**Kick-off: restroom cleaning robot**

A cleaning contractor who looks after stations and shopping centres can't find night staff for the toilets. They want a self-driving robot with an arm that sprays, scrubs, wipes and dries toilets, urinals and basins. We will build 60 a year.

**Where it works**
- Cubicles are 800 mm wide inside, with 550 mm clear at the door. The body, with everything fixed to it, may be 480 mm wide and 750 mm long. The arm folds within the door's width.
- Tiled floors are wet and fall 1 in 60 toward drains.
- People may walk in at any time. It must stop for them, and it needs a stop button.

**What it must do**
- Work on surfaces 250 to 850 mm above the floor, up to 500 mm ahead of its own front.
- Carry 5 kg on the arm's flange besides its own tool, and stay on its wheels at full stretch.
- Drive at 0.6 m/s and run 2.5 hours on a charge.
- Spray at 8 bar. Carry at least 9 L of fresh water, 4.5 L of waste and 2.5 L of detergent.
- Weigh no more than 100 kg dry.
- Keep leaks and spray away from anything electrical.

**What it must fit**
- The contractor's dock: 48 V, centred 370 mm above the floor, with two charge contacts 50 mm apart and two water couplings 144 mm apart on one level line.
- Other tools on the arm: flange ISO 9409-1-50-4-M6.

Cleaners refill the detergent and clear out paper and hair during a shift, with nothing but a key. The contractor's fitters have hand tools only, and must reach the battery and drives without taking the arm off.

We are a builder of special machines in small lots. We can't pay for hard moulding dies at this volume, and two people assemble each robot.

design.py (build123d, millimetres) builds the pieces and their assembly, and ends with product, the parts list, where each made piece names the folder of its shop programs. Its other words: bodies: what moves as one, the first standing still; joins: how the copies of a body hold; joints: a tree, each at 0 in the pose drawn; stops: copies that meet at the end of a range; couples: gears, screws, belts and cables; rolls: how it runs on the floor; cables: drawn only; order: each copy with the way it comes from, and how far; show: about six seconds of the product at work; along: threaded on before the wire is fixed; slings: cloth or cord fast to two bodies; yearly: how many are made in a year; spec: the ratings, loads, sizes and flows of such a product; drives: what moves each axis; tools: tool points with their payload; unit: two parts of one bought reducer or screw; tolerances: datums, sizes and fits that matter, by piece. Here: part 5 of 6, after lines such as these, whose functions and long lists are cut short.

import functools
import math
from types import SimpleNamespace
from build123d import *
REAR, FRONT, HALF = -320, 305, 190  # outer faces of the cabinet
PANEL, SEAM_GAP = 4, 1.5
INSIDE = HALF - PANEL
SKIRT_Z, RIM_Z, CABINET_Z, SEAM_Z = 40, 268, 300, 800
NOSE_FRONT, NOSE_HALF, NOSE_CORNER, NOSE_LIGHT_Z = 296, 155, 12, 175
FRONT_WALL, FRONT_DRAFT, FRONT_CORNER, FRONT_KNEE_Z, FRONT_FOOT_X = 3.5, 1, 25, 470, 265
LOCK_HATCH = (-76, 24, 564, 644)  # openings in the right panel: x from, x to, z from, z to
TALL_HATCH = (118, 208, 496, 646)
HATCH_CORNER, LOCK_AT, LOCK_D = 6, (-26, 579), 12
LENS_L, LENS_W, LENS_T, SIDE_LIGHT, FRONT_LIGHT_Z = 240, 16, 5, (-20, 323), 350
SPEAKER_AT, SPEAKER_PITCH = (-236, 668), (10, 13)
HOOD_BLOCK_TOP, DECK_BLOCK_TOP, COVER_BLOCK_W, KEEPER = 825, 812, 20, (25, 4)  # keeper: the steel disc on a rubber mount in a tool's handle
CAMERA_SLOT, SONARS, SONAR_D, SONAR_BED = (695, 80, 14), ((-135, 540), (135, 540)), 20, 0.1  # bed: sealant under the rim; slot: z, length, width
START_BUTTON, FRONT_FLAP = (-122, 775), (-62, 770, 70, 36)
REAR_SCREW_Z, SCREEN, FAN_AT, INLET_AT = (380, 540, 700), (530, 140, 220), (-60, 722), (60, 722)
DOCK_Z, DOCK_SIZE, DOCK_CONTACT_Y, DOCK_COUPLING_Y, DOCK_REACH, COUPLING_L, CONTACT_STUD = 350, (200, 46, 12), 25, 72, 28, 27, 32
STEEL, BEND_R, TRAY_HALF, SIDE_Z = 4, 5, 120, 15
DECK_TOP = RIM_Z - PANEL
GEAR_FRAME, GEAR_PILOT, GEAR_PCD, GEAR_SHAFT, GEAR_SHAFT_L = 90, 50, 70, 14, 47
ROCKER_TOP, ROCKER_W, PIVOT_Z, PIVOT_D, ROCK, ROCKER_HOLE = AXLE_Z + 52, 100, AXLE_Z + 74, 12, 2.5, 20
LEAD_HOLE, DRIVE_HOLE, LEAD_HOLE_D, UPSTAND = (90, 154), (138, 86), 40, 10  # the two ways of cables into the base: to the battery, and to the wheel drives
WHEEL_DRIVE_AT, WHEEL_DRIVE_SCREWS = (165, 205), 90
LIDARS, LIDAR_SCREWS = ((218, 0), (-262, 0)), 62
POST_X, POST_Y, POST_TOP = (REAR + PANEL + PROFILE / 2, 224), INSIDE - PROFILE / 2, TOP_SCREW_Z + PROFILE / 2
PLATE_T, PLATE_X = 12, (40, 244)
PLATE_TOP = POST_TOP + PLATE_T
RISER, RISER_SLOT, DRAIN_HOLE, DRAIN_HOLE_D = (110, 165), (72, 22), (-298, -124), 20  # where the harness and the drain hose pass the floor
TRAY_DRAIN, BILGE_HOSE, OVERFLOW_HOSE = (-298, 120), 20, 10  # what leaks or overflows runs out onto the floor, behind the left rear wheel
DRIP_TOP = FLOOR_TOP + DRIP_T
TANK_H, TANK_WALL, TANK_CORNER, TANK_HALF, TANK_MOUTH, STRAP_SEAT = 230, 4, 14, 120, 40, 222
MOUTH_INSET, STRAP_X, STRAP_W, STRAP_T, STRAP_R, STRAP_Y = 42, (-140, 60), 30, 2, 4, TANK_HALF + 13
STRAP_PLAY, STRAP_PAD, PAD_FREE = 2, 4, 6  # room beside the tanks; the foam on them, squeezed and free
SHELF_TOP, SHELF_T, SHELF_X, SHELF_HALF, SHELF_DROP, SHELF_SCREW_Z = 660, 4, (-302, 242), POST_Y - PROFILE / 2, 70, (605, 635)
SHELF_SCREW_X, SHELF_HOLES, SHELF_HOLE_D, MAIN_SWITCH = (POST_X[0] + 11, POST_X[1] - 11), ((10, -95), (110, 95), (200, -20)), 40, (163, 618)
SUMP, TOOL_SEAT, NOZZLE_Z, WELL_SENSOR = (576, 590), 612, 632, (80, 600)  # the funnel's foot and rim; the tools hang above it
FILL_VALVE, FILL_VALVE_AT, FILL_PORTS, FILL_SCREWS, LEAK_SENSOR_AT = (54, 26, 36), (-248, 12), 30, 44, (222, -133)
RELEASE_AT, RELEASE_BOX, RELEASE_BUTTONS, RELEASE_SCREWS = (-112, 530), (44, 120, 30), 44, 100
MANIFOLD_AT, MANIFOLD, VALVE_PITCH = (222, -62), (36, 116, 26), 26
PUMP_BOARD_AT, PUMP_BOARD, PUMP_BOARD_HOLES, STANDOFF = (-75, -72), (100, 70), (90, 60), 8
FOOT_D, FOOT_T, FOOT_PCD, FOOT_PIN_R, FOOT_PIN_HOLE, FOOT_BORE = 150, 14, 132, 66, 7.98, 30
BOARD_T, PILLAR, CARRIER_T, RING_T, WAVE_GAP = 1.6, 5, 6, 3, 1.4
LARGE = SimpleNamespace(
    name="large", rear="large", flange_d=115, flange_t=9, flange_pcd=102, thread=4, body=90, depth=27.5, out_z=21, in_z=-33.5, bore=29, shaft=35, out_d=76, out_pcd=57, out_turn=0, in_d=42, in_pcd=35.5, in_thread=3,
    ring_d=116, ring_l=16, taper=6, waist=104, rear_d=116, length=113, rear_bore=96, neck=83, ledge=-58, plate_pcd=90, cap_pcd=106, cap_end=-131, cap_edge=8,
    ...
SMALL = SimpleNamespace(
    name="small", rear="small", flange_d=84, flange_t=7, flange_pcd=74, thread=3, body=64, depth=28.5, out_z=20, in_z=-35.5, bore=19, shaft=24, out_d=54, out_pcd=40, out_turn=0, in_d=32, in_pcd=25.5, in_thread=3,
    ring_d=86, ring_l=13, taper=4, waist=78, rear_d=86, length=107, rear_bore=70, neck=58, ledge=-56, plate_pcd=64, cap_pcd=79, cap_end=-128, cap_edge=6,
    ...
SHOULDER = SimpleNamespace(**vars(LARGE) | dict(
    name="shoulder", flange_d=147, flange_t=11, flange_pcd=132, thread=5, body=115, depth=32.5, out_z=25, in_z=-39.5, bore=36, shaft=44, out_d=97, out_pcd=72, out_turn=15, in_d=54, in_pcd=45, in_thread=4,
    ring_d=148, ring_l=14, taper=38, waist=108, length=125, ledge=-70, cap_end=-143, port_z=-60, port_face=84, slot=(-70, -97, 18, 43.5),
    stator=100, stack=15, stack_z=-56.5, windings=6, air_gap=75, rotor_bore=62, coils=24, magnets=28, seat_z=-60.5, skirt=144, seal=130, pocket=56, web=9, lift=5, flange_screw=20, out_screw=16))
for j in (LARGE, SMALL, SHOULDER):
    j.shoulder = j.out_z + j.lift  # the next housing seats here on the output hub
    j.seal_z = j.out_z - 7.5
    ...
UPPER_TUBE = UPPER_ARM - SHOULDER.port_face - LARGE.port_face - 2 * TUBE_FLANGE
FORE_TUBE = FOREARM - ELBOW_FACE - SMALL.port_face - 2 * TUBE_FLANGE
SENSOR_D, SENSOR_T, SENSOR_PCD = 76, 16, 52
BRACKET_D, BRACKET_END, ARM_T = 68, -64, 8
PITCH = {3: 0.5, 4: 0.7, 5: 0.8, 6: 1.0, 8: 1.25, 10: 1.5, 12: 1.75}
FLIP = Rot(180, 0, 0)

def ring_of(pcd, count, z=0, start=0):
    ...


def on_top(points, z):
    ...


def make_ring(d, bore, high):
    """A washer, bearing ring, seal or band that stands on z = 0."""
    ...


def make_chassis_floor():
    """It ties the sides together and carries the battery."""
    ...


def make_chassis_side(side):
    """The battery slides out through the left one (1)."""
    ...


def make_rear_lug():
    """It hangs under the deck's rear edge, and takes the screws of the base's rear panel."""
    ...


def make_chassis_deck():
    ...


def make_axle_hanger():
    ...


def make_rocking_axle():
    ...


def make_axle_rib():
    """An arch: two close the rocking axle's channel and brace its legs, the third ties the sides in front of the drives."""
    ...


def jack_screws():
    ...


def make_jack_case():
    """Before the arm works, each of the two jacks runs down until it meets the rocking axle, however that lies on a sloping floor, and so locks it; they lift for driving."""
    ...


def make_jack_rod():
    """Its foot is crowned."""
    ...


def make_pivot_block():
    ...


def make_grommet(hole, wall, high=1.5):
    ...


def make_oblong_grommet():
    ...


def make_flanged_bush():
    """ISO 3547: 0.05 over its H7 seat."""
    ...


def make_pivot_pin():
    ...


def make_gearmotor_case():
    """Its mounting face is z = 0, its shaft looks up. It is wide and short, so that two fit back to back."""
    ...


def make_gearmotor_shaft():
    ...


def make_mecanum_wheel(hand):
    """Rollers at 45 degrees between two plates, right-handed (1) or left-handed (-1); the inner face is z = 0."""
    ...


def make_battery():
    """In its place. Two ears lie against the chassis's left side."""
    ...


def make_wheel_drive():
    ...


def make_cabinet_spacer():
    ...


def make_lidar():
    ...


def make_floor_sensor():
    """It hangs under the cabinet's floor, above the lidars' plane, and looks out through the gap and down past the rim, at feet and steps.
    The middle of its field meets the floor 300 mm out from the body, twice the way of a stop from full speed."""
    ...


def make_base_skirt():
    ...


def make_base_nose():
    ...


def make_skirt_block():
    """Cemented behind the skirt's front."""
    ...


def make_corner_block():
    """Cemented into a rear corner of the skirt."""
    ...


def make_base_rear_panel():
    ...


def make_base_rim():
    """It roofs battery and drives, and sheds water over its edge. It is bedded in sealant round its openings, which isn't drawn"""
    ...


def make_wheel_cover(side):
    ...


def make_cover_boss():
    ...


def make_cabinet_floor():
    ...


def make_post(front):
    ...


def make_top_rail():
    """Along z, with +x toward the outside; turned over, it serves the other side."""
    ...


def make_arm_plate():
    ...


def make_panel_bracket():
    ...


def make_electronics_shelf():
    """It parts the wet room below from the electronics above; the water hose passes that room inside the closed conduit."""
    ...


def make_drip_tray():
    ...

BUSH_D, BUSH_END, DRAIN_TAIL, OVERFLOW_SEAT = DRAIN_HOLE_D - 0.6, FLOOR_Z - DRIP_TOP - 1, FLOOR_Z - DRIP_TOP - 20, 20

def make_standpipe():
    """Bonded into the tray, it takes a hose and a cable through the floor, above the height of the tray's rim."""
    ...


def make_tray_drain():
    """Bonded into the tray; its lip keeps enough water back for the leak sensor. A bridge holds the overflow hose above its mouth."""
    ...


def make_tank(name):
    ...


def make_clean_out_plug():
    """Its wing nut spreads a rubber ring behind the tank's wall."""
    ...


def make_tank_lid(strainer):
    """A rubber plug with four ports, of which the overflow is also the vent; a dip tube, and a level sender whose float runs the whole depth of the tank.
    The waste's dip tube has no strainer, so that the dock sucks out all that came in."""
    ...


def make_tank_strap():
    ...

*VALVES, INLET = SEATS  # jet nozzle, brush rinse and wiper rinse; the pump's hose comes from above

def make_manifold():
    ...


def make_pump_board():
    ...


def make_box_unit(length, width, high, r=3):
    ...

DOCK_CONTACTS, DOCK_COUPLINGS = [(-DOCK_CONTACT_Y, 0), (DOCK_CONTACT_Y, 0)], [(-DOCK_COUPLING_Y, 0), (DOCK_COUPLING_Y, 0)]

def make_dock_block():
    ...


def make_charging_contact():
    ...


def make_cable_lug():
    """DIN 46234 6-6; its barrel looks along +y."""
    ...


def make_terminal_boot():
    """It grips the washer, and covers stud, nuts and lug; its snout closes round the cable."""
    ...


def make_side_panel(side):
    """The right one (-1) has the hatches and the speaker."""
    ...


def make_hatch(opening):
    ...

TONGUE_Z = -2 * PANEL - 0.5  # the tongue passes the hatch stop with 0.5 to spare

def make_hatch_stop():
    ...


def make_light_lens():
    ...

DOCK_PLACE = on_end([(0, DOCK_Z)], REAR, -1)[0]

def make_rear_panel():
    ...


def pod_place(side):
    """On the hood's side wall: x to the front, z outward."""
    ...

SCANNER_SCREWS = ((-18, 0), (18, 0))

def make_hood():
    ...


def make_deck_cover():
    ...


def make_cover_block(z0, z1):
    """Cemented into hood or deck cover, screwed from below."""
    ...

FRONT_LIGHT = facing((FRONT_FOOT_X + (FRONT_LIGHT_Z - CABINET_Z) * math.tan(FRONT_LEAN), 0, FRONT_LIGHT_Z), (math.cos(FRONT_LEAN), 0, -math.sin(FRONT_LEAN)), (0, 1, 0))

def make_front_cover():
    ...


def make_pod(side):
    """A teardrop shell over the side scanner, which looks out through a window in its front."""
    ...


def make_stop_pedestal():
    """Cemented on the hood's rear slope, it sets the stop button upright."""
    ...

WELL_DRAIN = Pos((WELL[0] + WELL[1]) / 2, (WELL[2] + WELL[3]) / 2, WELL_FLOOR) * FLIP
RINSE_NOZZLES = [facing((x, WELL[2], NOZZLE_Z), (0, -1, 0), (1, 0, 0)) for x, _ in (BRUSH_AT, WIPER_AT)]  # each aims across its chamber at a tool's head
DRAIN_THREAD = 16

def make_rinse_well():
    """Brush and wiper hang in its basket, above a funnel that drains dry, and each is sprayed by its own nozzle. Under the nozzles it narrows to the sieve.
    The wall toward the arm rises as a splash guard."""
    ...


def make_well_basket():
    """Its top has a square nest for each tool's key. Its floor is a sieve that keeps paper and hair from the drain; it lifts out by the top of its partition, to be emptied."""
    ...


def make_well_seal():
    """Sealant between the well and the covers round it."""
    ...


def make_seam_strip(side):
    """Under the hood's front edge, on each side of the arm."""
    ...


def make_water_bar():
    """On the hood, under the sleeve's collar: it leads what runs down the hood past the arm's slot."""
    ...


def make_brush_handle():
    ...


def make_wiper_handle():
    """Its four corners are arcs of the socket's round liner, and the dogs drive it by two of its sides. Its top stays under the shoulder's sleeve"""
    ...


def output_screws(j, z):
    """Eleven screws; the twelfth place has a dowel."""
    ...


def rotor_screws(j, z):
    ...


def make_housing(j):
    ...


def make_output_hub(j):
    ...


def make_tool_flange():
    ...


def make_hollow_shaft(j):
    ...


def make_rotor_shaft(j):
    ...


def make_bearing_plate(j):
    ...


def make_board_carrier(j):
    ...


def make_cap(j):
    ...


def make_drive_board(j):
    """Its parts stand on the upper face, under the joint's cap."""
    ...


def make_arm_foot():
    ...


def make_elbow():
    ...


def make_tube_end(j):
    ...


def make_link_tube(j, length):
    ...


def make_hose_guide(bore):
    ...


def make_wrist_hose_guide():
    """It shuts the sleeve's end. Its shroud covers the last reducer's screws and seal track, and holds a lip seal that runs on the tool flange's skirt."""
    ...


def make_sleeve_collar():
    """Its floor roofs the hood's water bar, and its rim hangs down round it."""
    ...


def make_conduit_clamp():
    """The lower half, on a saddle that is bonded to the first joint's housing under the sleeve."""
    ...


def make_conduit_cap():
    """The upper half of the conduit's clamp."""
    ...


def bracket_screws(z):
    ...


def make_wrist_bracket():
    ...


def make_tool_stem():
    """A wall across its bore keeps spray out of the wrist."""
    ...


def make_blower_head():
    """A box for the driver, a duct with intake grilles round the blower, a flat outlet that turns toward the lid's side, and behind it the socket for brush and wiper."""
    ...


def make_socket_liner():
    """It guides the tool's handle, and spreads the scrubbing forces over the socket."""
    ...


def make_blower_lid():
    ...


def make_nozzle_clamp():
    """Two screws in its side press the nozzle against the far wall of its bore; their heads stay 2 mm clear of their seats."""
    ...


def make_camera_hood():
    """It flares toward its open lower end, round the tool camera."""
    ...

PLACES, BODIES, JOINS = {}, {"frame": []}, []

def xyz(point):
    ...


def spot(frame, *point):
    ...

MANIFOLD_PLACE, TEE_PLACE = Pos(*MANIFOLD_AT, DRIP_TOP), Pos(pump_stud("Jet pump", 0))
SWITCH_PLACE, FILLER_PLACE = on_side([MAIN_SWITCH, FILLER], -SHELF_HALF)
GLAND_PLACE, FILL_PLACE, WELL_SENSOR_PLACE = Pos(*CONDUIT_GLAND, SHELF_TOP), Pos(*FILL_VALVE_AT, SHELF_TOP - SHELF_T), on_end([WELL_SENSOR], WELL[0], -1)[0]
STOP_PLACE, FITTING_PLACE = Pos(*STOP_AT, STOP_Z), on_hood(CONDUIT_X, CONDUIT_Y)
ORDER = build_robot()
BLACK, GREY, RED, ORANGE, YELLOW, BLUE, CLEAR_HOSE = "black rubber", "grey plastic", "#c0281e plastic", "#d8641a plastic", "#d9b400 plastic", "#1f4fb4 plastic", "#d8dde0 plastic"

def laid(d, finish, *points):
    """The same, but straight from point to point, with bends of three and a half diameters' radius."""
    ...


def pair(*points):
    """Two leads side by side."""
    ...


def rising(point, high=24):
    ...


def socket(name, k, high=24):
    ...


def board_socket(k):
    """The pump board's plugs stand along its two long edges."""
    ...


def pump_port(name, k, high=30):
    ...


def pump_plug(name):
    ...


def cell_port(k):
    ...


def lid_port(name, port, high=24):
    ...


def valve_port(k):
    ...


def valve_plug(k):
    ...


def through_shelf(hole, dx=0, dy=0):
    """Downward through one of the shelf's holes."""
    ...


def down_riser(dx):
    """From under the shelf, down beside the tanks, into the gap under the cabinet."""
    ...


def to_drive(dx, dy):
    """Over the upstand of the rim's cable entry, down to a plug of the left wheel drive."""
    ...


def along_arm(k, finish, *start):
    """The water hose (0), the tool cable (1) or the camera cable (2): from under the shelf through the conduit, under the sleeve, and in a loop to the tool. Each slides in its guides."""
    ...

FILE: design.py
def control_cables():
    up = lambda name, k: socket(name, k)[::-1]
    stop = [spot(STOP_PLACE, 0, 0, depth) for depth in (-45, -65)]
    scanner = lambda side: [spot(pod_place(side), 0, 0, depth) for depth in (0, -22)]
    ahead = lambda y, z, x: [(x, y, z), (x - 14, y, z)]
    lights = [*pair(*board_socket(0), (-20, -90, 700), *through_shelf(0, -12, -4), (0, -130, 580), (-5, -168, 520), (-5, -170, 350), (-5, -176, 327), (-5, -184, SIDE_LIGHT[1])),
              *pair((90, -184, SIDE_LIGHT[1]), (92, -172, 330), (150, -152, 345), (200, -135, 350), (255, -125, 350), spot(FRONT_LIGHT, -105, 0, -FRONT_WALL - 2)),
              *pair(spot(FRONT_LIGHT, 105, 0, -FRONT_WALL - 2), (255, 125, 350), (200, 138, 350), (150, 150, 345), (70, 176, 332), (66, 184, SIDE_LIGHT[1])),
              *pair(spot(FRONT_LIGHT, 0, 0, -FRONT_WALL - 2), (258, 0, 335), (256, 30, 296), (200, 60, 288), to_drive(4, -10)[0], (DRIVE_HOLE[0] + 4, DRIVE_HOLE[1] - 10, 235), (240, 0, 185), (262, 0, NOSE_LIGHT_Z), (NOSE_FRONT - PANEL - 2, 0, NOSE_LIGHT_Z))]
    return [laid(5, BLACK, *stop, (-150, 85, 822), (15, 66, 785), *up("Safety unit", 2)),
            laid(4, BLACK, *ahead(*START_BUTTON, FRONT - 30), (252, -115, 758), (200, -60, 750), (90, 30, 760), *socket("Safety unit", 2, 20)[::-1]),
            laid(4, GREY, *socket("Converter", 0), (-90, -5, 738), (-140, -22, 745), *up("Computer", 4)),
            laid(4, GREY, *socket("Converter", 3), (-90, 80, 728), (-145, 90, 722), *up("Router", 3)),
            laid(4, GREY, *socket("Converter", 1), (-50, 0, 722), (-48, -30, 705), *board_socket(4)[::-1]),
            laid(4, GREY, *socket("Computer", 3), (-158, -10, 748), (-163, 25, 728), *up("Router", 0)),
            laid(4, GREY, *socket("Computer", 2), (-110, -58, 752), (100, -45, 750), *up("Arm controller", 3)),
            laid(4, GREY, *socket("Arm controller", 0), (110, -100, 745), (-30, -70, 715), *board_socket(5)[::-1]),
            laid(4, GREY, *socket("Arm controller", 0), (128, -58, 748), (116, 50, 738), *through_shelf(1, 10, -6), *down_riser(11), *to_drive(9, 6)),
            laid(4, GREY, *ahead(0, CAMERA_SLOT[0], FRONT - FRONT_WALL - 25), (200, -10, 735), (120, -25, 756), (-110, -70, 760), *up("Computer", 1)),
            laid(4, GREY, *socket("Computer", 0), (-200, -110, 745), (-280, -115, 720), (-309, -104, 700), (-309, -104, 660), (-298, -60, 630), (-298, -40, 600), (REAR + PANEL + 9, -40, 590)),
            *pair(*socket("Converter", 2), (-100, 30, 740), (-250, -5, 745), (-290, -8, 728), (REAR + PANEL + 12, FAN_AT[0] + 40, FAN_AT[1])),
            *pair((SPEAKER_AT[0], 12 - INSIDE, SPEAKER_AT[1]), (SPEAKER_AT[0], -155, SPEAKER_AT[1] + 8), (-220, -135, 720), (-180, -110, 742), *up("Computer", 0)),
            laid(4, GREY, *scanner(-1), (-180, -100, 800), (-168, 40, 750), *up("Router", 1)),
            laid(4, GREY, *scanner(1), (-175, 125, 790), *up("Router", 4)),
            laid(4, GREY, *socket("Router", 2), (-120, 110, 730), (-20, 128, 715), (80, 125, 705), *through_shelf(1, 4, 8), *down_riser(4), (172, 115, 276), (178, 20, 274), (LIDARS[0][0] - 25, 0, DECK_TOP + 9)),
            laid(4, GREY, (LIDARS[0][0] - 25, -4, DECK_TOP + 9), (170, -20, 274), (0, -40, 273), (-200, -10, 273), (LIDARS[1][0] + 25, 0, DECK_TOP + 9)),
            *lights,
            *(laid(3, BLACK, *board_socket(1), (-30, -100, 706), *through_shelf(0, -6, 5 * k - 12), *way, *plug[::-1]) for k, (way, plug) in enumerate((
                ([(60, -70, 590), (150, -20, 560)], pump_plug("Jet pump")), ([(60, -40, 585), (145, 90, 555)], pump_plug("Drain pump")),
                ([(70, -55, 580), (160, 10, 545), (215, 56, 480)], pump_plug("Dosing pump")), ([(70, -30, 575), (160, 70, 540), (215, 92, 515)], cell_port(2))))),
            *(laid(3, BLACK, *board_socket(2), (-10, -105, 700), *through_shelf(0, 3 * k, -12), (80, -100, 585), (180, MANIFOLD_AT[1] + y, 520), *valve_plug(k)[::-1]) for k, (_, y) in enumerate(VALVES)),
            laid(3, BLACK, *board_socket(2), *rising(through_shelf(0, 9, -9)[0], 14)[::-1], (19, -104, 630), (-180, FILL_VALVE_AT[1], 640), spot(FILL_PLACE, FILL_VALVE[0] / 2, 0, -16)),
            *(laid(3, GREY, *board_socket(3), *rising(through_shelf(0, 4 + 4 * k, 12)[0], 18)[::-1], (14 + 4 * k, -83, 600), *way) for k, way in enumerate((
                [(135, WELL_SENSOR[0], WELL_SENSOR[1]), spot(WELL_SENSOR_PLACE, 0, 0, 7)], [(140, -120, 570), *rising((*LEAK_SENSOR_AT, DRIP_TOP + 7), 150)[::-1]]))),
            *(laid(3, GREY, *board_socket(3), (-25, -80, 700), *through_shelf(0, -8 + 4 * k, 12), *way, *lid_port(name, "level")[::-1]) for k, (name, way) in enumerate((
                ("Fresh tank", [(-60, -40, 615), (-195, 0, 600)]), ("Waste tank", [(6, 10, 610)]), ("Detergent tank", [])))),
            along_arm(1, BLACK, *rising(board_socket(6)[0], 52), *((2, -99, z) for z in (SHELF_TOP + 60, SHELF_TOP - 55))),
            along_arm(2, BLACK, *socket("Computer", 1), *((-2, -92, z) for z in (SHELF_TOP + 70, SHELF_TOP - 55)))]

def hoses():
    dock = lambda k: [spot(DOCK_PLACE, DOCK_COUPLINGS[k][0], 0, DOCK_SIZE[2] - COUPLING_L - more) for more in (0, 25)]
    fill = lambda k: rising(spot(FILL_PLACE, FILL_PORTS * (k - 0.5), 0, -FILL_VALVE[2]), -18)
    nozzle = lambda k: rising(spot(RINSE_NOZZLES[k], 0, -17, 19), -70)
    inlet, drain = spot(MANIFOLD_PLACE, *INLET, MANIFOLD[2] + 12), spot(WELL_DRAIN, 0, 0, 12)
    return [laid(8, BLUE, *dock(1), (-280, DOCK_COUPLING_Y, 400), (-281, FILL_VALVE_AT[1], 560), *fill(0)[::-1]),
            laid(8, BLUE, fill(1)[0], lid_port("Fresh tank", "inlet")[0]),
            laid(OVERFLOW_HOSE, CLEAR_HOSE, *lid_port("Fresh tank", "overflow", 36), (-294, -30, 590), (-294, 30, 520), *rising((*TRAY_DRAIN, DRIP_TOP + OVERFLOW_SEAT), 110)[::-1]),
            laid(BILGE_HOSE, GREY, (*TRAY_DRAIN, DRIP_TOP + DRAIN_TAIL), (*TRAY_DRAIN, SKIRT_Z)),
            laid(8, BLUE, *lid_port("Fresh tank", "dip tube", 38), (-60, 85, 605), (120, 105, 580), *rising(cell_port(0)[0], 45)[::-1]),
            laid(8, BLUE, *rising(cell_port(1)[0], 42), *rising(spot(TEE_PLACE, 0, 0, 30), 50)[::-1]),
            laid(8, BLUE, *pump_port("Jet pump", 1, 45), *rising(inlet, 80)[::-1]),
            laid(8, CLEAR_HOSE, *(spot(FILLER_PLACE, 0, 0, -COUPLING_L - more) for more in (0, 12)), *lid_port("Detergent tank", "inlet", 48)[::-1]),
            laid(6, CLEAR_HOSE, *lid_port("Detergent tank", "dip tube", 26), (140, -10, 570), *pump_port("Dosing pump", 0, 90)[::-1]),
            laid(6, CLEAR_HOSE, *pump_port("Dosing pump", 1, 34), *(spot(TEE_PLACE, 0, reach, 12) for reach in (70, 28))),
            along_arm(0, BLACK, *rising(valve_port(0)[0], 130), (130, -60, 585)),
            *(laid(6, BLUE, *rising(valve_port(k + 1)[0], 80), *nozzle(k)[::-1]) for k in (0, 1)),
            laid(12, GREY, *rising(drain, -35), *pump_port("Drain pump", 0, 60)[::-1]),
            laid(10, GREY, *pump_port("Drain pump", 1, 60), (135, 50, 600), *lid_port("Waste tank", "inlet", 38)[::-1]),
            laid(8, BLUE, *lid_port("Waste tank", "dip tube", 46), *down_riser(22)[:2], (RISER[0] + 22, RISER[1] - 2, RIM_Z + 6), (114, 120, RIM_Z + 6), (20, 50, 282), (-185, -125, 286), (-235, -200, 280), (-305, -185, 278),
                 (*DRAIN_HOLE, 278), (*DRAIN_HOLE, 420), (-280, -DOCK_COUPLING_Y, 420), *dock(0)[::-1])]


# ================================================================ the pieces
S235, STAINLESS, AL, AL_SHEET, AL_PROFILE, AL_CAST, POM = "mild steel S235", "stainless steel 304", "aluminium 6061-T6", "aluminium 5052-H32", "aluminium 6063-T6", "aluminium A356", "acetal (POM)"  # the castings are aged to T6
WHITE_PAINT, RED_PAINT, BLACK_PAINT, GREY_PAINT = "#f1f1ee paint", "#8a0c22 paint", "black paint", "#c9ccd0 paint"
WHITE_PLASTIC, BLACK_PLASTIC, CLOTH_WHITE = "#f1f1ee plastic", "black plastic", "#f4f4f2 fabric"


def made(folder, material, finish):
    return {"folder": folder, "material": material, "finish": finish}


def bought(title, finish, grams, threads=None, material=None):
    return {"bought": title, "finish": finish, "grams": grams, **({"threads": threads} if threads else {}), **({"material": material} if material else {})}


def tapped(places, d, depth):
    return [{"male": False, "d": d, "pitch": PITCH[d], "from": xyz(p.position), "to": xyz(spot(p, 0, 0, -depth))} for p in places]


def thread(male, d, pitch, z0, z1):
    return [{"male": male, "d": d, "pitch": pitch, "from": [0, 0, z0], "to": [0, 0, z1]}]


PIECES = {
    "Chassis floor": made("chassis_floor", S235, BLACK_PAINT),
    "Right chassis side": made("right_chassis_side", S235, BLACK_PAINT),
    "Left chassis side": made("left_chassis_side", S235, BLACK_PAINT),
    "Chassis deck": made("chassis_deck", S235, BLACK_PAINT),
    "Axle hanger": made("axle_hanger", S235, BLACK_PAINT),
    "Rear lug": made("rear_lug", S235, BLACK_PAINT),
    "Rocking axle": made("rocking_axle", S235, BLACK_PAINT),
    "Axle rib": made("axle_rib", S235, BLACK_PAINT),
    "Pivot block": made("pivot_block", AL, "aluminium"),
    "Pivot pin": made("pivot_pin", "stainless steel 303", "stainless steel"),
    "Cabinet spacer": made("cabinet_spacer", AL, BLACK_PAINT),
    "Base skirt": made("base_skirt", "ABS", RED_PAINT),
    "Base nose": made("base_nose", "ABS", RED_PAINT),
    "Base rear panel": made("base_rear_panel", "ABS", RED_PAINT),
    "Skirt block": made("skirt_block", "ABS", WHITE_PLASTIC),
    "Corner block": made("corner_block", "ABS", WHITE_PLASTIC),
    "Base rim": made("base_rim", "ABS", WHITE_PLASTIC),
    "Right wheel cover": made("right_wheel_cover", "ABS", WHITE_PLASTIC),
    "Left wheel cover": made("left_wheel_cover", "ABS", WHITE_PLASTIC),
    "Cover boss": made("cover_boss", "ABS", WHITE_PLASTIC),
    "Light lens": made("light_lens", "acrylic", "#7ee6a0 plastic"),
    "Cabinet floor": made("cabinet_floor", AL, BLACK_PAINT),
    "Rear post": made("rear_post", AL_PROFILE, "aluminium"),
    "Front post": made("front_post", AL_PROFILE, "aluminium"),
    "Top rail": made("top_rail", AL_PROFILE, "aluminium"),
    "Arm plate": made("arm_plate", AL, "aluminium"),
    "Panel bracket": made("panel_bracket", AL_SHEET, "aluminium"),
    "Electronics shelf": made("electronics_shelf", AL_SHEET, "aluminium"),
    "Drip tray": made("drip_tray", STAINLESS, "stainless steel"),
    "Standpipe": made("standpipe", "PA12", WHITE_PLASTIC),
    "Tray drain": made("tray_drain", "PA12", WHITE_PLASTIC),
    "Fresh tank": made("fresh_tank", "HDPE", "#e4e6e2 plastic"),
    "Waste tank": made("waste_tank", "HDPE", "#e4e6e2 plastic"),
    "Detergent tank": made("detergent_tank", "HDPE", "#e4e6e2 plastic"),
    "Tank strap": made("tank_strap", STAINLESS, "stainless steel"),
    "Manifold": made("manifold", "stainless steel 316", "stainless steel"),
    "Pump board": made("pump_board", "FR4", "green plastic"),
    "Rinse well": made("rinse_well", "PA12", WHITE_PAINT),
    "Well basket": made("well_basket", "PA12", WHITE_PAINT),
    "Brush handle": made("brush_handle", "PA12", WHITE_PAINT),
    "Wiper handle": made("wiper_handle", "PA12", WHITE_PAINT),
    "Hood": made("hood", "ABS", WHITE_PLASTIC),
    "Deck cover": made("deck_cover", "ABS", WHITE_PLASTIC),
    "Hood block": made("hood_block", "ABS", WHITE_PLASTIC),
    "Stop pedestal": made("stop_pedestal", "PA12", WHITE_PLASTIC),
    "Deck block": made("deck_block", "ABS", WHITE_PLASTIC),
    "Right pod": made("right_pod", "PA12", RED_PAINT),
    "Left pod": made("left_pod", "PA12", RED_PAINT),
    "Front cover": made("front_cover", "ABS", WHITE_PLASTIC),
    "Right panel": made("right_panel", "ABS", WHITE_PLASTIC),
    "Left panel": made("left_panel", "ABS", WHITE_PLASTIC),
    "Rear panel": made("rear_panel", "ABS", WHITE_PLASTIC),
    "Lock hatch": made("lock_hatch", "ABS", WHITE_PLASTIC),
    "Tall hatch": made("tall_hatch", "ABS", WHITE_PLASTIC),
    "Hatch stop": made("hatch_stop", "ABS", WHITE_PLASTIC),
    "Dock block": made("dock_block", POM, BLACK_PLASTIC),
    "Charging contact": made("charging_contact", "brass C360", "brass"),
    "Arm foot": made("arm_foot", AL_CAST, "aluminium"),
    "Sleeve collar": made("sleeve_collar", "PA12", WHITE_PLASTIC),
    "Conduit clamp": made("conduit_clamp", "PA12", BLACK_PLASTIC),
    "Conduit cap": made("conduit_cap", "PA12", BLACK_PLASTIC),
    "Large housing": made("large_housing", AL_CAST, "aluminium"),
    "Large output hub": made("large_output_hub", AL, "aluminium"),
    "Large hollow shaft": made("large_hollow_shaft", AL, "aluminium"),
    "Large rotor shaft": made("large_rotor_shaft", "steel C45", "steel"),
    "Large bearing plate": made("large_bearing_plate", AL, "aluminium"),
    "Large board carrier": made("large_board_carrier", AL, "aluminium"),
    "Large drive board": made("large_drive_board", "FR4", "green plastic"),
    "Large cap": made("large_cap", AL, "aluminium"),
    "Large tube end": made("large_tube_end", AL, "aluminium"),
    "Shoulder housing": made("shoulder_housing", AL_CAST, "aluminium"),
    "Shoulder output hub": made("shoulder_output_hub", AL, "aluminium"),
    "Shoulder hollow shaft": made("shoulder_hollow_shaft", AL, "aluminium"),
    "Shoulder rotor shaft": made("shoulder_rotor_shaft", "steel C45", "steel"),
    "Small housing": made("small_housing", AL_CAST, "aluminium"),
    "Small output hub": made("small_output_hub", AL, "aluminium"),
    "Small hollow shaft": made("small_hollow_shaft", AL, "aluminium"),
    "Small rotor shaft": made("small_rotor_shaft", "steel C45", "steel"),
    "Small bearing plate": made("small_bearing_plate", AL, "aluminium"),
    "Small board carrier": made("small_board_carrier", AL, "aluminium"),
    "Small drive board": made("small_drive_board", "FR4", "green plastic"),
    "Small cap": made("small_cap", AL, "aluminium"),
    "Small tube end": made("small_tube_end", AL, "aluminium"),
    "Upper arm tube": made("upper_arm_tube", AL, "aluminium"),
    "Forearm tube": made("forearm_tube", AL, "aluminium"),
    "Elbow": made("elbow", AL_CAST, "aluminium"),
    "Tool flange": made("tool_flange", AL, "aluminium"),
    "Upper arm hose guide": made("upper_arm_hose_guide", "PA12", WHITE_PLASTIC),
    "Forearm hose guide": made("forearm_hose_guide", "PA12", WHITE_PLASTIC),
    "Wrist hose guide": made("wrist_hose_guide", "PA12", BLACK_PLASTIC),
    "Wrist bracket": made("wrist_bracket", AL, BLACK_PAINT),
    "Tool stem": made("tool_stem", AL, WHITE_PAINT),
    "Blower head": made("blower_head", "PA12", WHITE_PLASTIC),
    "Socket liner": made("socket_liner", STAINLESS, "stainless steel"),
    "Blower lid": made("blower_lid", "PA12", WHITE_PLASTIC),
    "Nozzle clamp": made("nozzle_clamp", "PA12", WHITE_PLASTIC),
    "Camera hood": made("camera_hood", "PA12", WHITE_PLASTIC),
    "Gearmotor": bought("flat servo gearmotor 48 V 200 W, 90 mm outrunner, planetary 20:1, 1000 N on the shaft, with brake and encoder", BLACK_PAINT, 2300, tapped(ring_of(GEAR_PCD, 4, 0, 45), 5, 10)),
    "Gearmotor shaft": bought("flat servo gearmotor 48 V 200 W, 90 mm outrunner, planetary 20:1, 1000 N on the shaft, with brake and encoder", "steel", 75, tapped([Pos(0, 0, GEAR_SHAFT_L)], 5, 13)),
    "Axle jack": bought("screw jack actuator 48 V 10 W, CAN, stroke 12, 400 N, self-locking to 2500 N", BLACK_PAINT, 480, tapped(jack_screws(), 5, 9)),
    "Axle jack rod": bought("screw jack actuator 48 V 10 W, CAN, stroke 12, 400 N, self-locking to 2500 N", "stainless steel", 60),
    "Right-hand wheel": bought("mecanum wheel 152 x 42, 16 rollers, right hand, 14 mm keyed bore, 100 kg", "#2a2a2c plastic", 1200),
    "Left-hand wheel": bought("mecanum wheel 152 x 42, 16 rollers, left hand, 14 mm keyed bore, 100 kg", "#2a2a2c plastic", 1200),
    "Wheel washer": bought("shaft end washer 5.3 x 20 x 2", "zinc steel", 5),
    "Flanged bush": bought("flanged plain bush 12 x 14 x 15, self-lubricating", "bronze", 7),
    "Small grommet": bought("push-in grommet for a 20 mm hole", "black rubber", 2, material="rubber EPDM"),
    "Large grommet": bought("push-in grommet for a 40 mm hole", "black rubber", 4, material="rubber EPDM"),
    "Cable entry": bought("push-in cable entry for a 40 mm hole, with a 10 mm upstand", "black rubber", 9, material="rubber EPDM"),
    "Plate grommet": bought("push-in grommet for a 30 mm hole in 12 mm plate", "black rubber", 4, material="rubber EPDM"),
    "Riser grommet": bought("oblong push-in grommet 72 x 22", "black rubber", 6, material="rubber EPDM"),
    "Strap pad": bought("EPDM foam strip 30 x 6, self-adhesive", "black rubber", 6, material="EPDM foam"),
    "Well seal": bought("sanitary silicone sealant, white", "#f1f1ee rubber", 2, material="silicone rubber"),
    "Right seam strip": bought("EPDM sponge sealing strip, T section 18 x 5, self-adhesive, 57 long", "black rubber", 2, material="EPDM foam"),
    "Left seam strip": bought("EPDM sponge sealing strip, T section 18 x 5, self-adhesive, 187 long", "black rubber", 8, material="EPDM foam"),
    "Water bar": bought("EPDM strip 5 x 4, self-adhesive, 250 long", "black rubber", 6, material="rubber EPDM"),
    "Cable lug": bought("ring terminal DIN 46234 6-6, tinned copper", "nickel", 2, material="copper"),
    "Terminal boot": bought("insulating terminal boot for an M6 stud and 5 mm cable", "black rubber", 7, material="rubber EPDM"),
    "Wheel drive": bought("two-axis servo drive 48 V 15 A with brake outputs, brake release input, safe stop input and CAN", BLACK_PAINT, 420, tapped([Pos(x, 0, 0) * FLIP for x in (-WHEEL_DRIVE_SCREWS / 2, WHEEL_DRIVE_SCREWS / 2)], 4, 9)),
    "Battery": bought("LiFePO4 battery pack 48 V 25 Ah with protection board, thermistor, 40 A fuse and a fused charge port that is dead until docked", "#23395b paint", 14000),
    "Lidar": bought("lidar 12 V 3 W, 360 degrees, 25 m, with two protective field outputs and switched field sets", BLACK_PLASTIC, 170),
    "Floor sensor": bought("time-of-flight area sensor 24 V 1 W, field 60 x 45 degrees, 1.5 m, with safe bus in and out, IP67", BLACK_PLASTIC, 15),
    "Light strip": bought("LED strip 24 V 2 W, green, self-adhesive", WHITE_PLASTIC, 8),
    "Tank lid": bought("tank plug 40 mm, EPDM, with dip tube, strainer, inlet, overflow and continuous level sender 10 to 180 ohm", BLACK_PLASTIC, 90, material="rubber EPDM"),
    "Waste lid": bought("tank plug 40 mm, EPDM, with open dip tube, inlet, vent and continuous level sender 10 to 180 ohm", BLACK_PLASTIC, 85, material="rubber EPDM"),
    "Clean-out plug": bought("expanding plug 63 mm, EPDM, with wing nut", BLACK_PLASTIC, 60, material="rubber EPDM"),
    "Jet pump": bought("diaphragm pump 24 V 60 W, 8 bar, 4 L/min, with pressure switch", BLACK_PLASTIC, 900),
    "Drain pump": bought("grey water diaphragm pump 24 V 20 W, 3 L/min, with duckbill valves that pass 3 mm", BLACK_PLASTIC, 300),
    "Dosing pump": bought("dosing pump 24 V 5 W, 100 mL/min", BLACK_PLASTIC, 110),
    "Electrolysis cell": bought("water electrolysis cell 24 V 40 W", "#3d6fb0 plastic", 260),
    "Valve": bought("cartridge solenoid valve 24 V 4 W, M10 x 1, 10 bar, stainless, EPDM", "stainless steel", 70, thread(True, 10, 1, 0, -7)),
    "Fill valve": bought("solenoid valve 24 V 4 W, normally closed, 10 bar, EPDM, with flow limiter 3 L/min and push-in ports for 8 mm tube", BLACK_PLASTIC, 90, tapped(on_top([(-FILL_SCREWS / 2, 0), (FILL_SCREWS / 2, 0)], 0), 4, 9)),
    "Push-in fitting": bought("push-in fitting M10 x 1 for 8 mm tube", "nickel", 12, thread(True, 10, 1, 0, -7)),
    "Drain fitting": bought("push-in fitting M16 x 1.5 for 12 mm tube, POM and EPDM", BLACK_PLASTIC, 10, thread(True, DRAIN_THREAD, 1.5, 0, -11)),
    "Dosing tee": bought("push-in tee for 8 mm tube, with a non-return valve in its 6 mm branch, POM and EPDM", BLACK_PLASTIC, 14),
    "Rinse nozzle": bought("full cone nozzle 60 degrees, 1.2 L/min at 8 bar, M10 x 1, with non-return valve and push-in swivel elbow for 6 mm tube", "stainless steel", 22, thread(True, 10, 1, 0, -7)),
    "Liquid sensor": bought("capacitive liquid sensor 24 V, open collector, self-adhesive", BLACK_PLASTIC, 8),
    "Screw plug": bought("screw plug M10 x 1 with seal", "stainless steel", 7, thread(True, 10, 1, 0, -7)),
    "Computer": bought("embedded computer 12 V 25 W, 67 TOPS", BLACK_PAINT, 900),
    "Router": bought("wireless router and switch 12 V 6 W", GREY_PAINT, 280),
    "Converter": bought("DC converter 48 V to 24 V 10 A with enable input, and to 12 V 8 A, short-circuit proof", "aluminium", 700),
    "Safety unit": bought("safety controller with inputs for stop button and protective fields, field switching, three safe stop outputs with safe CAN, tilt sensor, two delayed 48 V 40 A contactors and branch fuses", "#d9b400 plastic", 800),
    "Brake release box": bought("brake release supply 48 V 2 A from its own protected cell, with two hold-to-run buttons", "#d9b400 plastic", 220, tapped([Pos(0, y, 0) * FLIP for y in (-RELEASE_SCREWS / 2, RELEASE_SCREWS / 2)], 4, 9)),
    "Arm controller": bought("motion controller 48 V 30 A, 60 A peak, with CAN, safe stop input and brake chopper", GREY_PAINT, 1200),
    "Standoff": bought("board pillar M3, 8 mm, with stud", "brass", 2, thread(True, 3, 0.5, 0, -6) + thread(False, 3, 0.5, STANDOFF, STANDOFF - 6)),
    "Short standoff": bought("board pillar M3, 5 mm, with stud", "brass", 1, thread(True, 3, 0.5, 0, -4) + thread(False, 3, 0.5, PILLAR, PILLAR - 4)),
    "Main switch": bought("battery isolator switch 48 V 50 A, two poles, 22 mm", "#b01818 plastic", 110, thread(True, 22, 1, 0, -12)),
    "Switch boot": bought("rear sealing boot for a 22 mm switch, IP67", "black rubber", 10, material="rubber EPDM"),
    "Stop button": bought("slim emergency stop switch, 22 mm hole, red mushroom, two opening contacts, 24 V", "#e8a317 plastic", 40, thread(True, 22, 1, 0, -12)),
    "Stop button head": bought("slim emergency stop switch, 22 mm hole, red mushroom, two opening contacts, 24 V", "#d3221c plastic", 15),
    "Start button": bought("panel push button 19 mm, 24 V, 1 NO", "stainless steel", 25, thread(True, 19, 1, 0, -12)),
    "Conduit fitting": bought("conduit fitting M25 x 1.5, polyamide", BLACK_PLASTIC, 30, thread(True, 25, 1.5, 0, -12)),
    "Conduit guide": bought("sliding guide M32 x 1.5 for 21 mm conduit, polyamide, with wiper lip", BLACK_PLASTIC, 30, thread(True, 32, 1.5, 0, -12)),
    "Conduit reel": bought("spring cord reel 15 N, 300 mm, for bonding", BLACK_PLASTIC, 60),
    "Panel nut M10": bought("panel nut M10 x 1", "nickel", 2, thread(False, 10, 1, 0, 3)),
    "Panel nut M12": bought("panel nut M12 x 1", "nickel", 2, thread(False, 12, 1, 0, 3)),
    "Panel nut M16": bought("panel nut M16 x 1.5", "nickel", 7, thread(False, 16, 1.5, 0, 5)),
    "Panel nut M19": bought("panel nut M19 x 1", "nickel", 5, thread(False, 19, 1, 0, 3)),
    "Panel nut M22": bought("panel nut M22 x 1", "nickel", 9, thread(False, 22, 1, 0, 4)),
    "Panel nut M25": bought("panel nut M25 x 1.5", "nickel", 18, thread(False, 25, 1.5, 0, 6)),
    "Panel nut M32": bought("panel nut M32 x 1.5", "nickel", 20, thread(False, 32, 1.5, 0, 6)),
    "Side scanner": bought("laser scanner 12 V 2 W, flat drum", BLACK_PLASTIC, 110, tapped([Pos(x, y, 0) * FLIP for x, y in SCANNER_SCREWS], 3, 7)),
    "Screen": bought("touch screen 10 inch, 12 V 6 W", "#101418 plastic", 420),
    "Fan": bought("fan 80 x 25, 12 V 2 W, with finger guard", BLACK_PLASTIC, 80),
    "Dock coupling": bought("self-sealing bulkhead coupling M16 x 1.5 for 8 mm tube", "stainless steel", 45, thread(True, 16, 1.5, -2, -25)),
    "Filler coupling": bought("self-sealing bulkhead coupling M16 x 1.5 for 8 mm tube", "stainless steel", 45, thread(True, 16, 1.5, -2, -25)),
    "Front camera": bought("depth camera 5 V 3 W", BLACK_PLASTIC, 75),
    "Ultrasonic sensor": bought("ultrasonic sensor 12 V, 20 mm, for bonding", WHITE_PLASTIC, 12),
    "Speaker": bought("speaker 4 ohm 3 W in a sealed case", BLACK_PLASTIC, 45),
    "Hinge leaf": bought("concealed gooseneck torque hinge 0.3 N m, for bonding", BLACK_PLASTIC, 14),
    "Hinge arm": bought("concealed gooseneck torque hinge 0.3 N m, for bonding", BLACK_PLASTIC, 14),
    "Push latch": bought("magnetic push latch, for bonding", BLACK_PLASTIC, 12),
    "Cam lock": bought("cam lock 12 mm, with detent", "blackened steel", 5, thread(True, LOCK_D, 1, 0, -PANEL - 4)),
    "Cam lock plug": bought("cam lock 12 mm, with detent", "blackened steel", 5, tapped([Pos(0, 0, TONGUE_Z - 1.8) * FLIP], 4, 6.5)),
    "Lock tongue": bought("cam lock tongue 23 mm", "zinc steel", 5),
    "Brush head": bought("toilet brush head on a 16 mm stem", WHITE_PLASTIC, 60),
    "Wiper head": bought("wiping pad on a 16 mm stem", WHITE_PLASTIC, 50),
    "Keeper": bought("keeper disc 25 x 4 on a rubber mount, for holding magnets", WHITE_PAINT, 12),
    "Large reducer": bought("strain wave reducer, hollow high-torque unit 25, 100 to 1, 87 N m, bore 29", "steel", 1428),
    "Large reducer output": bought("strain wave reducer, hollow high-torque unit 25, 100 to 1, 87 N m, bore 29", "steel", 420, tapped(output_screws(LARGE, LARGE.out_z), 4, 6)),
    "Large reducer input": bought("strain wave reducer, hollow high-torque unit 25, 100 to 1, 87 N m, bore 29", "steel", 200, tapped(rotor_screws(LARGE, LARGE.in_z), 3, 4.5)),
    "Large stator": bought("frameless motor 85 x 13, 48 V, 1.4 N m, 4 N m peak, 430 W", "copper", 290),
    "Large rotor": bought("frameless motor 85 x 13, 48 V, 1.4 N m, 4 N m peak, 430 W", "steel", 110),
    "Large brake": bought("spring-applied brake 2 N m, 48 V 6 W, slim, hollow", "blackened steel", 230),
    "Large brake disc": bought("spring-applied brake 2 N m, 48 V 6 W, slim, hollow", "steel", 40),
    "Large encoder reader": bought("dual magnetic encoder reader 3.3 V, 19 bit, on an aluminium flange, for rings of 23.5 and 16 mm", "aluminium", 22),
    "Large motor encoder ring": bought("magnetic encoder ring on a steel hub, to press on, bore 23.5", "blackened steel", 8),
    "Large output encoder ring": bought("absolute magnetic encoder ring on a steel hub, to press on, bore 16", "blackened steel", 8),
    "Large lip seal": bought("slim lip seal 90 x 102 x 4, NBR", "black rubber", 10, material="rubber NBR"),
    "Large bearing outer ring": {"bought": "BEARING 6805"},
    "Large bearing inner ring": {"bought": "BEARING 6805"},
    "Large tail bearing outer ring": {"bought": "BEARING 6802"},
    "Large tail bearing inner ring": {"bought": "BEARING 6802"},
    "Large wave washer": bought("wave spring washer for bearing 6805, 36.6 x 32 x 0.4, 60 N, free height 3.2", "steel", 0.8, material="spring steel") | {"flexible": True},
    "Large O-ring": {"bought": "ORING 93x1.5"},
    "Shoulder reducer": bought("strain wave reducer, hollow high-torque unit 32, 100 to 1, 178 N m, bore 36", "steel", 3060),
    "Shoulder reducer output": bought("strain wave reducer, hollow high-torque unit 32, 100 to 1, 178 N m, bore 36", "steel", 900, tapped(output_screws(SHOULDER, SHOULDER.out_z), 5, 7.5)),
    "Shoulder reducer input": bought("strain wave reducer, hollow high-torque unit 32, 100 to 1, 178 N m, bore 36", "steel", 400, tapped(rotor_screws(SHOULDER, SHOULDER.in_z), 4, 4.5)),
    "Shoulder stator": bought("frameless motor 100 x 15, 48 V, 2.4 N m at 19 A, 6.7 N m peak, 750 W", "copper", 505),
    "Shoulder rotor": bought("frameless motor 100 x 15, 48 V, 2.4 N m at 19 A, 6.7 N m peak, 750 W", "steel", 177),
    "Shoulder lip seal": bought("slim lip seal 115 x 130 x 4, NBR", "black rubber", 14, material="rubber NBR"),
    "Bridge pad": bought("thermal gap pad 50 x 14 x 5.5, 3 W/m K, tacky on one side", "grey rubber", 10, material="silicone rubber"),
    "Wrist fuse": bought("electronic fuse 48 V 12 A, self-resetting, potted, with XT60 and XT30 tails, for bonding", BLACK_PLASTIC, 25),
    "Small reducer": bought("strain wave reducer, hollow unit 17, 100 to 1, 24 N m, bore 19", "steel", 590),
    "Small reducer output": bought("strain wave reducer, hollow unit 17, 100 to 1, 24 N m, bore 19", "steel", 175, tapped(output_screws(SMALL, SMALL.out_z), 3, 4.5)),
    "Small reducer input": bought("strain wave reducer, hollow unit 17, 100 to 1, 24 N m, bore 19", "steel", 85, tapped(rotor_screws(SMALL, SMALL.in_z), 3, 4.5)),
    "Small stator": bought("frameless motor 60 x 10, 48 V, 0.5 N m, 1.4 N m peak, 150 W", "copper", 115),
    "Small rotor": bought("frameless motor 60 x 10, 48 V, 0.5 N m, 1.4 N m peak, 150 W", "steel", 60),
    "Small brake": bought("spring-applied brake 0.5 N m, 48 V 6 W, slim, hollow", "blackened steel", 130),
    "Small brake disc": bought("spring-applied brake 0.5 N m, 48 V 6 W, slim, hollow", "steel", 22),
    "Small encoder reader": bought("dual magnetic encoder reader 3.3 V, 19 bit, on an aluminium flange, for rings of 15.5 and 11 mm", "aluminium", 18),
    "Small motor encoder ring": bought("magnetic encoder ring on a steel hub, to press on, bore 15.5", "blackened steel", 6),
    "Small output encoder ring": bought("absolute magnetic encoder ring on a steel hub, to press on, bore 11", "blackened steel", 6),
    "Small lip seal": bought("slim lip seal 64 x 74 x 4, NBR", "black rubber", 6, material="rubber NBR"),
    "Shroud seal": bought("slim lip seal 82 x 90 x 4, FKM, without spring", "black rubber", 6, material="rubber FKM"),
    "Small bearing outer ring": {"bought": "BEARING 6803"},
    "Small bearing inner ring": {"bought": "BEARING 6803"},
    "Small tail bearing outer ring": {"bought": "BEARING 6800"},
    "Small tail bearing inner ring": {"bought": "BEARING 6800"},
    "Small wave washer": bought("wave spring washer for bearing 6803, 25.6 x 21.4 x 0.3, 40 N, free height 2.5", "steel", 0.4, material="spring steel") | {"flexible": True},
    "Small O-ring": {"bought": "ORING 67x1.5"},
    "Force sensor": bought("six-axis force sensor 12 to 48 V, CAN, 300 N, ISO 9409-1-50-4-M6", "aluminium", 190, tapped(bracket_screws(-SENSOR_T), 5, 9)),
    "Tool plug": bought("angled bulkhead connector M10 x 1, four poles, 24 V 4 A, IP67", BLACK_PLASTIC, 9, thread(True, 10, 1, -4, -ARM_T - 8)),
    "Hose elbow": bought("push-in bulkhead elbow M10 x 1 for 6 mm tube", BLACK_PLASTIC, 9, thread(True, 10, 1, -4, -ARM_T - 8)),
    "Tool camera": bought("short-range depth camera 2 W, power and picture on one coaxial cable", BLACK_PLASTIC, 45),
    "Blower": bought("brushless blower 24 V 60 W, 26 mm", "aluminium", 40),
    "Blower driver": bought("blower and magnet driver 24 V 4 A, potted", BLACK_PLASTIC, 15),
    "Tool magnet": bought("permanent holding magnet 25 x 19, 80 N, with release coil 24 V 3 W", "nickel", 55),
    "Nozzle": bought("jet nozzle 1.2 mm with push-in end for 6 mm tube", "stainless steel", 16),
    "Frame cuff": bought("elastic cuff band for 172 mm", CLOTH_WHITE, 5, material="fabric"),
    "Upper arm cuff": bought("elastic cuff band for 114 mm", CLOTH_WHITE, 5, material="fabric"),
    "Forearm cuff": bought("elastic cuff band for 94 mm", CLOTH_WHITE, 5, material="fabric"),
    "Wrist 2 cuff": bought("elastic cuff band for 120 mm", CLOTH_WHITE, 5, material="fabric"),
    "Shoulder sleeve": bought("robot jacket of coated polyester, sewn to measure, shoulder length", CLOTH_WHITE, 90, material="fabric"),
    "Elbow sleeve": bought("robot jacket of coated polyester, sewn to measure, elbow length", CLOTH_WHITE, 110, material="fabric"),
    "Wrist sleeve": bought("robot jacket of coated polyester, sewn to measure, wrist length", CLOTH_WHITE, 70, material="fabric"),
    "Washer M6": {"bought": "ISO7089 M6", "finish": "stainless steel", "material": STAINLESS},
    "Washer M10": {"bought": "ISO7089 M10", "finish": "stainless steel", "material": STAINLESS},
    "Brass nut M6": {"bought": "ISO4032 M6", "finish": "brass", "material": "brass C360"},
    "Lock nut M6": {"bought": "ISO7040 M6", "finish": "stainless steel", "material": STAINLESS},
    "Lock nut M10": {"bought": "ISO7040 M10", "finish": "stainless steel", "material": STAINLESS},
    "Dowel 2x6": {"bought": "ISO2338 2x6", "finish": "stainless steel", "material": STAINLESS},
    "Dowel 3x8": {"bought": "ISO2338 3x8", "finish": "stainless steel", "material": STAINLESS},
    "Dowel 4x10": {"bought": "ISO2338 4x10", "finish": "stainless steel", "material": STAINLESS},
    "Dowel 6x12": {"bought": "ISO2338 6x12", "finish": "stainless steel", "material": STAINLESS},
    "Dowel 8x20": {"bought": "ISO2338 8x20", "finish": "stainless steel", "material": STAINLESS},
    "Button screw M4x6, stainless, locking patch": {"bought": "ISO7380 M4x6", "finish": "blackened steel", "material": STAINLESS},
    "Button screw M4x10, stainless, locking patch": {"bought": "ISO7380 M4x10", "finish": "blackened steel", "material": STAINLESS},
    "Button screw M4x16, stainless, locking patch": {"bought": "ISO7380 M4x16", "finish": "blackened steel", "material": STAINLESS},
    "Button screw M4x25, stainless, locking patch": {"bought": "ISO7380 M4x25", "finish": "blackened steel", "material": STAINLESS},
    "Cap screw M3x5, class 12.9, locking patch": {"bought": "ISO4762 M3x5", "finish": "blackened steel"},
    "Cap screw M3x10, class 12.9, locking patch": {"bought": "ISO4762 M3x10", "finish": "blackened steel"},
    "Cap screw M3x12, class 12.9, locking patch": {"bought": "ISO4762 M3x12", "finish": "blackened steel"},
    "Cap screw M3x20, class 12.9, locking patch": {"bought": "ISO4762 M3x20", "finish": "blackened steel"},
    "Cap screw M3x25, class 12.9, locking patch": {"bought": "ISO4762 M3x25", "finish": "blackened steel"},
    "Cap screw M3x30, class 12.9, locking patch": {"bought": "ISO4762 M3x30", "finish": "blackened steel"},
    "Cap screw M3x35, class 12.9, locking patch": {"bought": "ISO4762 M3x35", "finish": "blackened steel"},
    "Cap screw M4x12, class 12.9, locking patch": {"bought": "ISO4762 M4x12", "finish": "blackened steel"},
    "Cap screw M4x16, class 12.9, locking patch": {"bought": "ISO4762 M4x16", "finish": "blackened steel"},
    "Cap screw M4x25, class 12.9, locking patch": {"bought": "ISO4762 M4x25", "finish": "blackened steel"},
    "Cap screw M5x16, class 12.9, locking patch": {"bought": "ISO4762 M5x16", "finish": "blackened steel"},
    "Cap screw M5x20, class 12.9, locking patch": {"bought": "ISO4762 M5x20", "finish": "blackened steel"},
    "Cap screw M3x6, stainless, locking patch": {"bought": "ISO4762 M3x6", "finish": "stainless steel", "material": STAINLESS},
    "Cap screw M3x8, stainless, locking patch": {"bought": "ISO4762 M3x8", "finish": "stainless steel", "material": STAINLESS},
    "Cap screw M4x10, stainless, locking patch": {"bought": "ISO4762 M4x10", "finish": "stainless steel", "material": STAINLESS},
    "Cap screw M4x12, stainless, locking patch": {"bought": "ISO4762 M4x12", "finish": "stainless steel", "material": STAINLESS},
    "Cap screw M4x35, stainless, locking patch": {"bought": "ISO4762 M4x35", "finish": "stainless steel", "material": STAINLESS},
    "Cap screw M5x10, stainless, locking patch": {"bought": "ISO4762 M5x10", "finish": "stainless steel", "material": STAINLESS},
    "Cap screw M5x12, stainless, locking patch": {"bought": "ISO4762 M5x12", "finish": "stainless steel", "material": STAINLESS},
    "Cap screw M5x16, stainless, locking patch": {"bought": "ISO4762 M5x16", "finish": "stainless steel", "material": STAINLESS},
    "Cap screw M6x16, stainless, locking patch": {"bought": "ISO4762 M6x16", "finish": "stainless steel", "material": STAINLESS},
    "Cap screw M6x20, stainless, locking patch": {"bought": "ISO4762 M6x20", "finish": "stainless steel", "material": STAINLESS},
    "Cap screw M6x25, stainless, locking patch": {"bought": "ISO4762 M6x25", "finish": "stainless steel", "material": STAINLESS},
    "Cap screw M6x65, stainless, locking patch": {"bought": "ISO4762 M6x65", "finish": "stainless steel", "material": STAINLESS},
    "Cap screw M8x25, stainless, locking patch": {"bought": "ISO4762 M8x25", "finish": "stainless steel", "material": STAINLESS},
    "Countersunk screw M4x10, stainless, locking patch": {"bought": "ISO10642 M4x10", "finish": "stainless steel", "material": STAINLESS},
    "Countersunk screw M5x12, stainless, locking patch": {"bought": "ISO10642 M5x12", "finish": "stainless steel", "material": STAINLESS},
    "Tapping screw 2.2x9.5, stainless": {"bought": "TAPPING 2.2x9.5", "finish": "blackened steel", "material": STAINLESS},
    "Tapping screw 2.9x9.5, stainless": {"bought": "TAPPING 2.9x9.5", "finish": "stainless steel", "material": STAINLESS},
    "Tapping screw 2.9x13, stainless": {"bought": "TAPPING 2.9x13", "finish": "blackened steel", "material": STAINLESS},
    "Tapping screw 2.9x16, stainless": {"bought": "TAPPING 2.9x16", "finish": "stainless steel", "material": STAINLESS},
    "Tapping screw 2.9x32, stainless": {"bought": "TAPPING 2.9x32", "finish": "stainless steel", "material": STAINLESS},
    "Tapping screw 4.2x16, stainless": {"bought": "TAPPING 4.2x16", "finish": "stainless steel", "material": STAINLESS},
    "Tapping screw 4.2x50, stainless": {"bought": "TAPPING 4.2x50", "finish": "stainless steel", "material": STAINLESS},
    "Tapping screw 4.2x65, stainless": {"bought": "TAPPING 4.2x65", "finish": "stainless steel", "material": STAINLESS},
}


def copies(name, piece):
    return [place * piece for place in PLACES[name]]


if __name__ == "__main__":
    assembly = Compound(children=[
        *copies("Chassis floor", make_chassis_floor()),  # Chassis floor
        *copies("Right chassis side", make_chassis_side(-1)),  # Right chassis side
        *copies("Left chassis side", make_chassis_side(1)),  # Left chassis side
        *copies("Chassis deck", make_chassis_deck()),  # Chassis deck
        *copies("Axle hanger", make_axle_hanger()),  # Axle hanger
        *copies("Rear lug", make_rear_lug()),  # Rear lug
        *copies("Rocking axle", make_rocking_axle()),  # Rocking axle
        *copies("Axle rib", make_axle_rib()),  # Axle rib
        *copies("Pivot block", make_pivot_block()),  # Pivot block
        *copies("Pivot pin", make_pivot_pin()),  # Pivot pin
        *copies("Cabinet spacer", make_cabinet_spacer()),  # Cabinet spacer
        *copies("Base skirt", make_base_skirt()),  # Base skirt
        *copies("Base nose", make_base_nose()),  # Base nose
        *copies("Base rear panel", make_base_rear_panel()),  # Base rear panel
        *copies("Skirt block", make_skirt_block()),  # Skirt block
        *copies("Corner block", make_corner_block()),  # Corner block
        *copies("Base rim", make_base_rim()),  # Base rim
        *copies("Right wheel cover", make_wheel_cover(-1)),  # Right wheel cover
        *copies("Left wheel cover", make_wheel_cover(1)),  # Left wheel cover
        *copies("Cover boss", make_cover_boss()),  # Cover boss
        *copies("Light lens", make_light_lens()),  # Light lens
        *copies("Cabinet floor", make_cabinet_floor()),  # Cabinet floor
        *copies("Rear post", make_post(False)),  # Rear post
        *copies("Front post", make_post(True)),  # Front post
        *copies("Top rail", make_top_rail()),  # Top rail
        *copies("Arm plate", make_arm_plate()),  # Arm plate
        *copies("Panel bracket", make_panel_bracket()),  # Panel bracket
        *copies("Electronics shelf", make_electronics_shelf()),  # Electronics shelf
        *copies("Drip tray", make_drip_tray()),  # Drip tray
        *copies("Standpipe", make_standpipe()),  # Standpipe
        *copies("Tray drain", make_tray_drain()),  # Tray drain
        *copies("Fresh tank", make_tank("Fresh tank")),  # Fresh tank
        *copies("Waste tank", make_tank("Waste tank")),  # Waste tank
        *copies("Detergent tank", make_tank("Detergent tank")),  # Detergent tank
        *copies("Tank strap", make_tank_strap()),  # Tank strap
        *copies("Manifold", make_manifold()),  # Manifold
        *copies("Pump board", make_pump_board()),  # Pump board
        *copies("Rinse well", make_rinse_well()),  # Rinse well
        *copies("Well basket", make_well_basket()),  # Well basket
        *copies("Brush handle", make_brush_handle()),  # Brush handle
        *copies("Wiper handle", make_wiper_handle()),  # Wiper handle
        *copies("Hood", make_hood()),  # Hood
        *copies("Deck cover", make_deck_cover()),  # Deck cover
        *copies("Hood block", make_cover_block(POST_TOP, HOOD_BLOCK_TOP)),  # Hood block
        *copies("Stop pedestal", make_stop_pedestal()),  # Stop pedestal
        *copies("Deck block", make_cover_block(PLATE_TOP, DECK_BLOCK_TOP)),  # Deck block
        *copies("Right pod", make_pod(-1)),  # Right pod
        *copies("Left pod", make_pod(1)),  # Left pod
        *copies("Front cover", make_front_cover()),  # Front cover
        *copies("Right panel", make_side_panel(-1)),  # Right panel
        *copies("Left panel", make_side_panel(1)),  # Left panel
        *copies("Rear panel", make_rear_panel()),  # Rear panel

        *copies("Lock hatch", make_hatch(LOCK_HATCH)),  # Lock hatch
        *copies("Tall hatch", make_hatch(TALL_HATCH)),  # Tall hatch
        *copies("Hatch stop", make_hatch_stop()),  # Hatch stop
        *copies("Dock block", make_dock_block()),  # Dock block
        *copies("Charging contact", make_charging_contact()),  # Charging contact
        *copies("Arm foot", make_arm_foot()),  # Arm foot
        *copies("Sleeve collar", make_sleeve_collar()),  # Sleeve collar
        *copies("Conduit clamp", make_conduit_clamp()),  # Conduit clamp
        *copies("Conduit cap", make_conduit_cap()),  # Conduit cap
        *copies("Large housing", make_housing(LARGE)),  # Large housing
        *copies("Large output hub", make_output_hub(LARGE)),  # Large output hub
        *copies("Large hollow shaft", make_hollow_shaft(LARGE)),  # Large hollow shaft
        *copies("Large rotor shaft", make_rotor_shaft(LARGE)),  # Large rotor shaft
        *copies("Large bearing plate", make_bearing_plate(LARGE)),  # Large bearing plate
        *copies("Large board carrier", make_board_carrier(LARGE)),  # Large board carrier
        *copies("Large drive board", make_drive_board(LARGE)),  # Large drive board
        *copies("Large cap", make_cap(LARGE)),  # Large cap
        *copies("Large tube end", make_tube_end(LARGE)),  # Large tube end
        *copies("Shoulder housing", make_housing(SHOULDER)),  # Shoulder housing
        *copies("Shoulder output hub", make_output_hub(SHOULDER)),  # Shoulder output hub
        *copies("Shoulder hollow shaft", make_hollow_shaft(SHOULDER)),  # Shoulder hollow shaft
        *copies("Shoulder rotor shaft", make_rotor_shaft(SHOULDER)),  # Shoulder rotor shaft
        *copies("Small housing", make_housing(SMALL)),  # Small housing
        *copies("Small output hub", make_output_hub(SMALL)),  # Small output hub
        *copies("Small hollow shaft", make_hollow_shaft(SMALL)),  # Small hollow shaft
        *copies("Small rotor shaft", make_rotor_shaft(SMALL)),  # Small rotor shaft
        *copies("Small bearing plate", make_bearing_plate(SMALL)),  # Small bearing plate
        *copies("Small board carrier", make_board_carrier(SMALL)),  # Small board carrier
        *copies("Small drive board", make_drive_board(SMALL)),  # Small drive board
        *copies("Small cap", make_cap(SMALL)),  # Small cap
        *copies("Small tube end", make_tube_end(SMALL)),  # Small tube end
        *copies("Upper arm tube", make_link_tube(LARGE, UPPER_TUBE)),  # Upper arm tube
        *copies("Forearm tube", make_link_tube(SMALL, FORE_TUBE)),  # Forearm tube
        *copies("Elbow", make_elbow()),  # Elbow
        *copies("Tool flange", make_tool_flange()),  # Tool flange
        *copies("Upper arm hose guide", make_hose_guide(LARGE.tube)),  # Upper arm hose guide
        *copies("Forearm hose guide", make_hose_guide(SMALL.tube)),  # Forearm hose guide
        *copies("Wrist hose guide", make_wrist_hose_guide()),  # Wrist hose guide
        *copies("Wrist bracket", make_wrist_bracket()),  # Wrist bracket
        *copies("Tool stem", make_tool_stem()),  # Tool stem
        *copies("Blower head", make_blower_head()),  # Blower head
        *copies("Socket liner", make_socket_liner()),  # Socket liner
        *copies("Blower lid", make_blower_lid()),  # Blower lid
        *copies("Nozzle clamp", make_nozzle_clamp()),  # Nozzle clamp
        *copies("Camera hood", make_camera_hood()),  # Camera hood
        *copies("Gearmotor", make_gearmotor_case()),  # Gearmotor
        *copies("Gearmotor shaft", make_gearmotor_shaft()),  # Gearmotor shaft
        *copies("Axle jack", make_jack_case()),  # Axle jack
        *copies("Axle jack rod", make_jack_rod()),  # Axle jack rod
        *copies("Right-hand wheel", make_mecanum_wheel(1)),  # Right-hand wheel
        *copies("Left-hand wheel", make_mecanum_wheel(-1)),  # Left-hand wheel
        *copies("Wheel washer", make_ring(20, 5.3, 2)),  # Wheel washer
        *copies("Flanged bush", make_flanged_bush()),  # Flanged bush
        *copies("Small grommet", make_grommet(ROCKER_HOLE, STEEL)),  # Small grommet
        *copies("Large grommet", make_grommet(SHELF_HOLE_D, SHELF_T)),  # Large grommet
        *copies("Cable entry", make_grommet(LEAD_HOLE_D, PANEL, UPSTAND)),  # Cable entry
        *copies("Plate grommet", make_grommet(FOOT_BORE, PLATE_T)),  # Plate grommet
        *copies("Riser grommet", make_oblong_grommet()),  # Riser grommet
        *copies("Strap pad", make_box_unit(STRAP_W, 2 * (TANK_HALF - TANK_CORNER), PAD_FREE, 0)),  # Strap pad
        *copies("Well seal", make_well_seal()),  # Well seal
        *copies("Right seam strip", make_seam_strip(-1)),  # Right seam strip
        *copies("Left seam strip", make_seam_strip(1)),  # Left seam strip
        *copies("Water bar", make_water_bar()),  # Water bar
        *copies("Cable lug", make_cable_lug()),  # Cable lug
        *copies("Terminal boot", make_terminal_boot()),  # Terminal boot
        *copies("Wheel drive", make_wheel_drive()),  # Wheel drive
        *copies("Battery", make_battery()),  # Battery
        *copies("Lidar", make_lidar()),  # Lidar
        *copies("Floor sensor", make_floor_sensor()),  # Floor sensor
        *copies("Light strip", make_box_unit(LENS_L - 10, 10, 2, 1)),  # Light strip
        *copies("Tank lid", make_tank_lid(True)),  # Tank lid
        *copies("Waste lid", make_tank_lid(False)),  # Waste lid
        *copies("Clean-out plug", make_clean_out_plug()),  # Clean-out plug
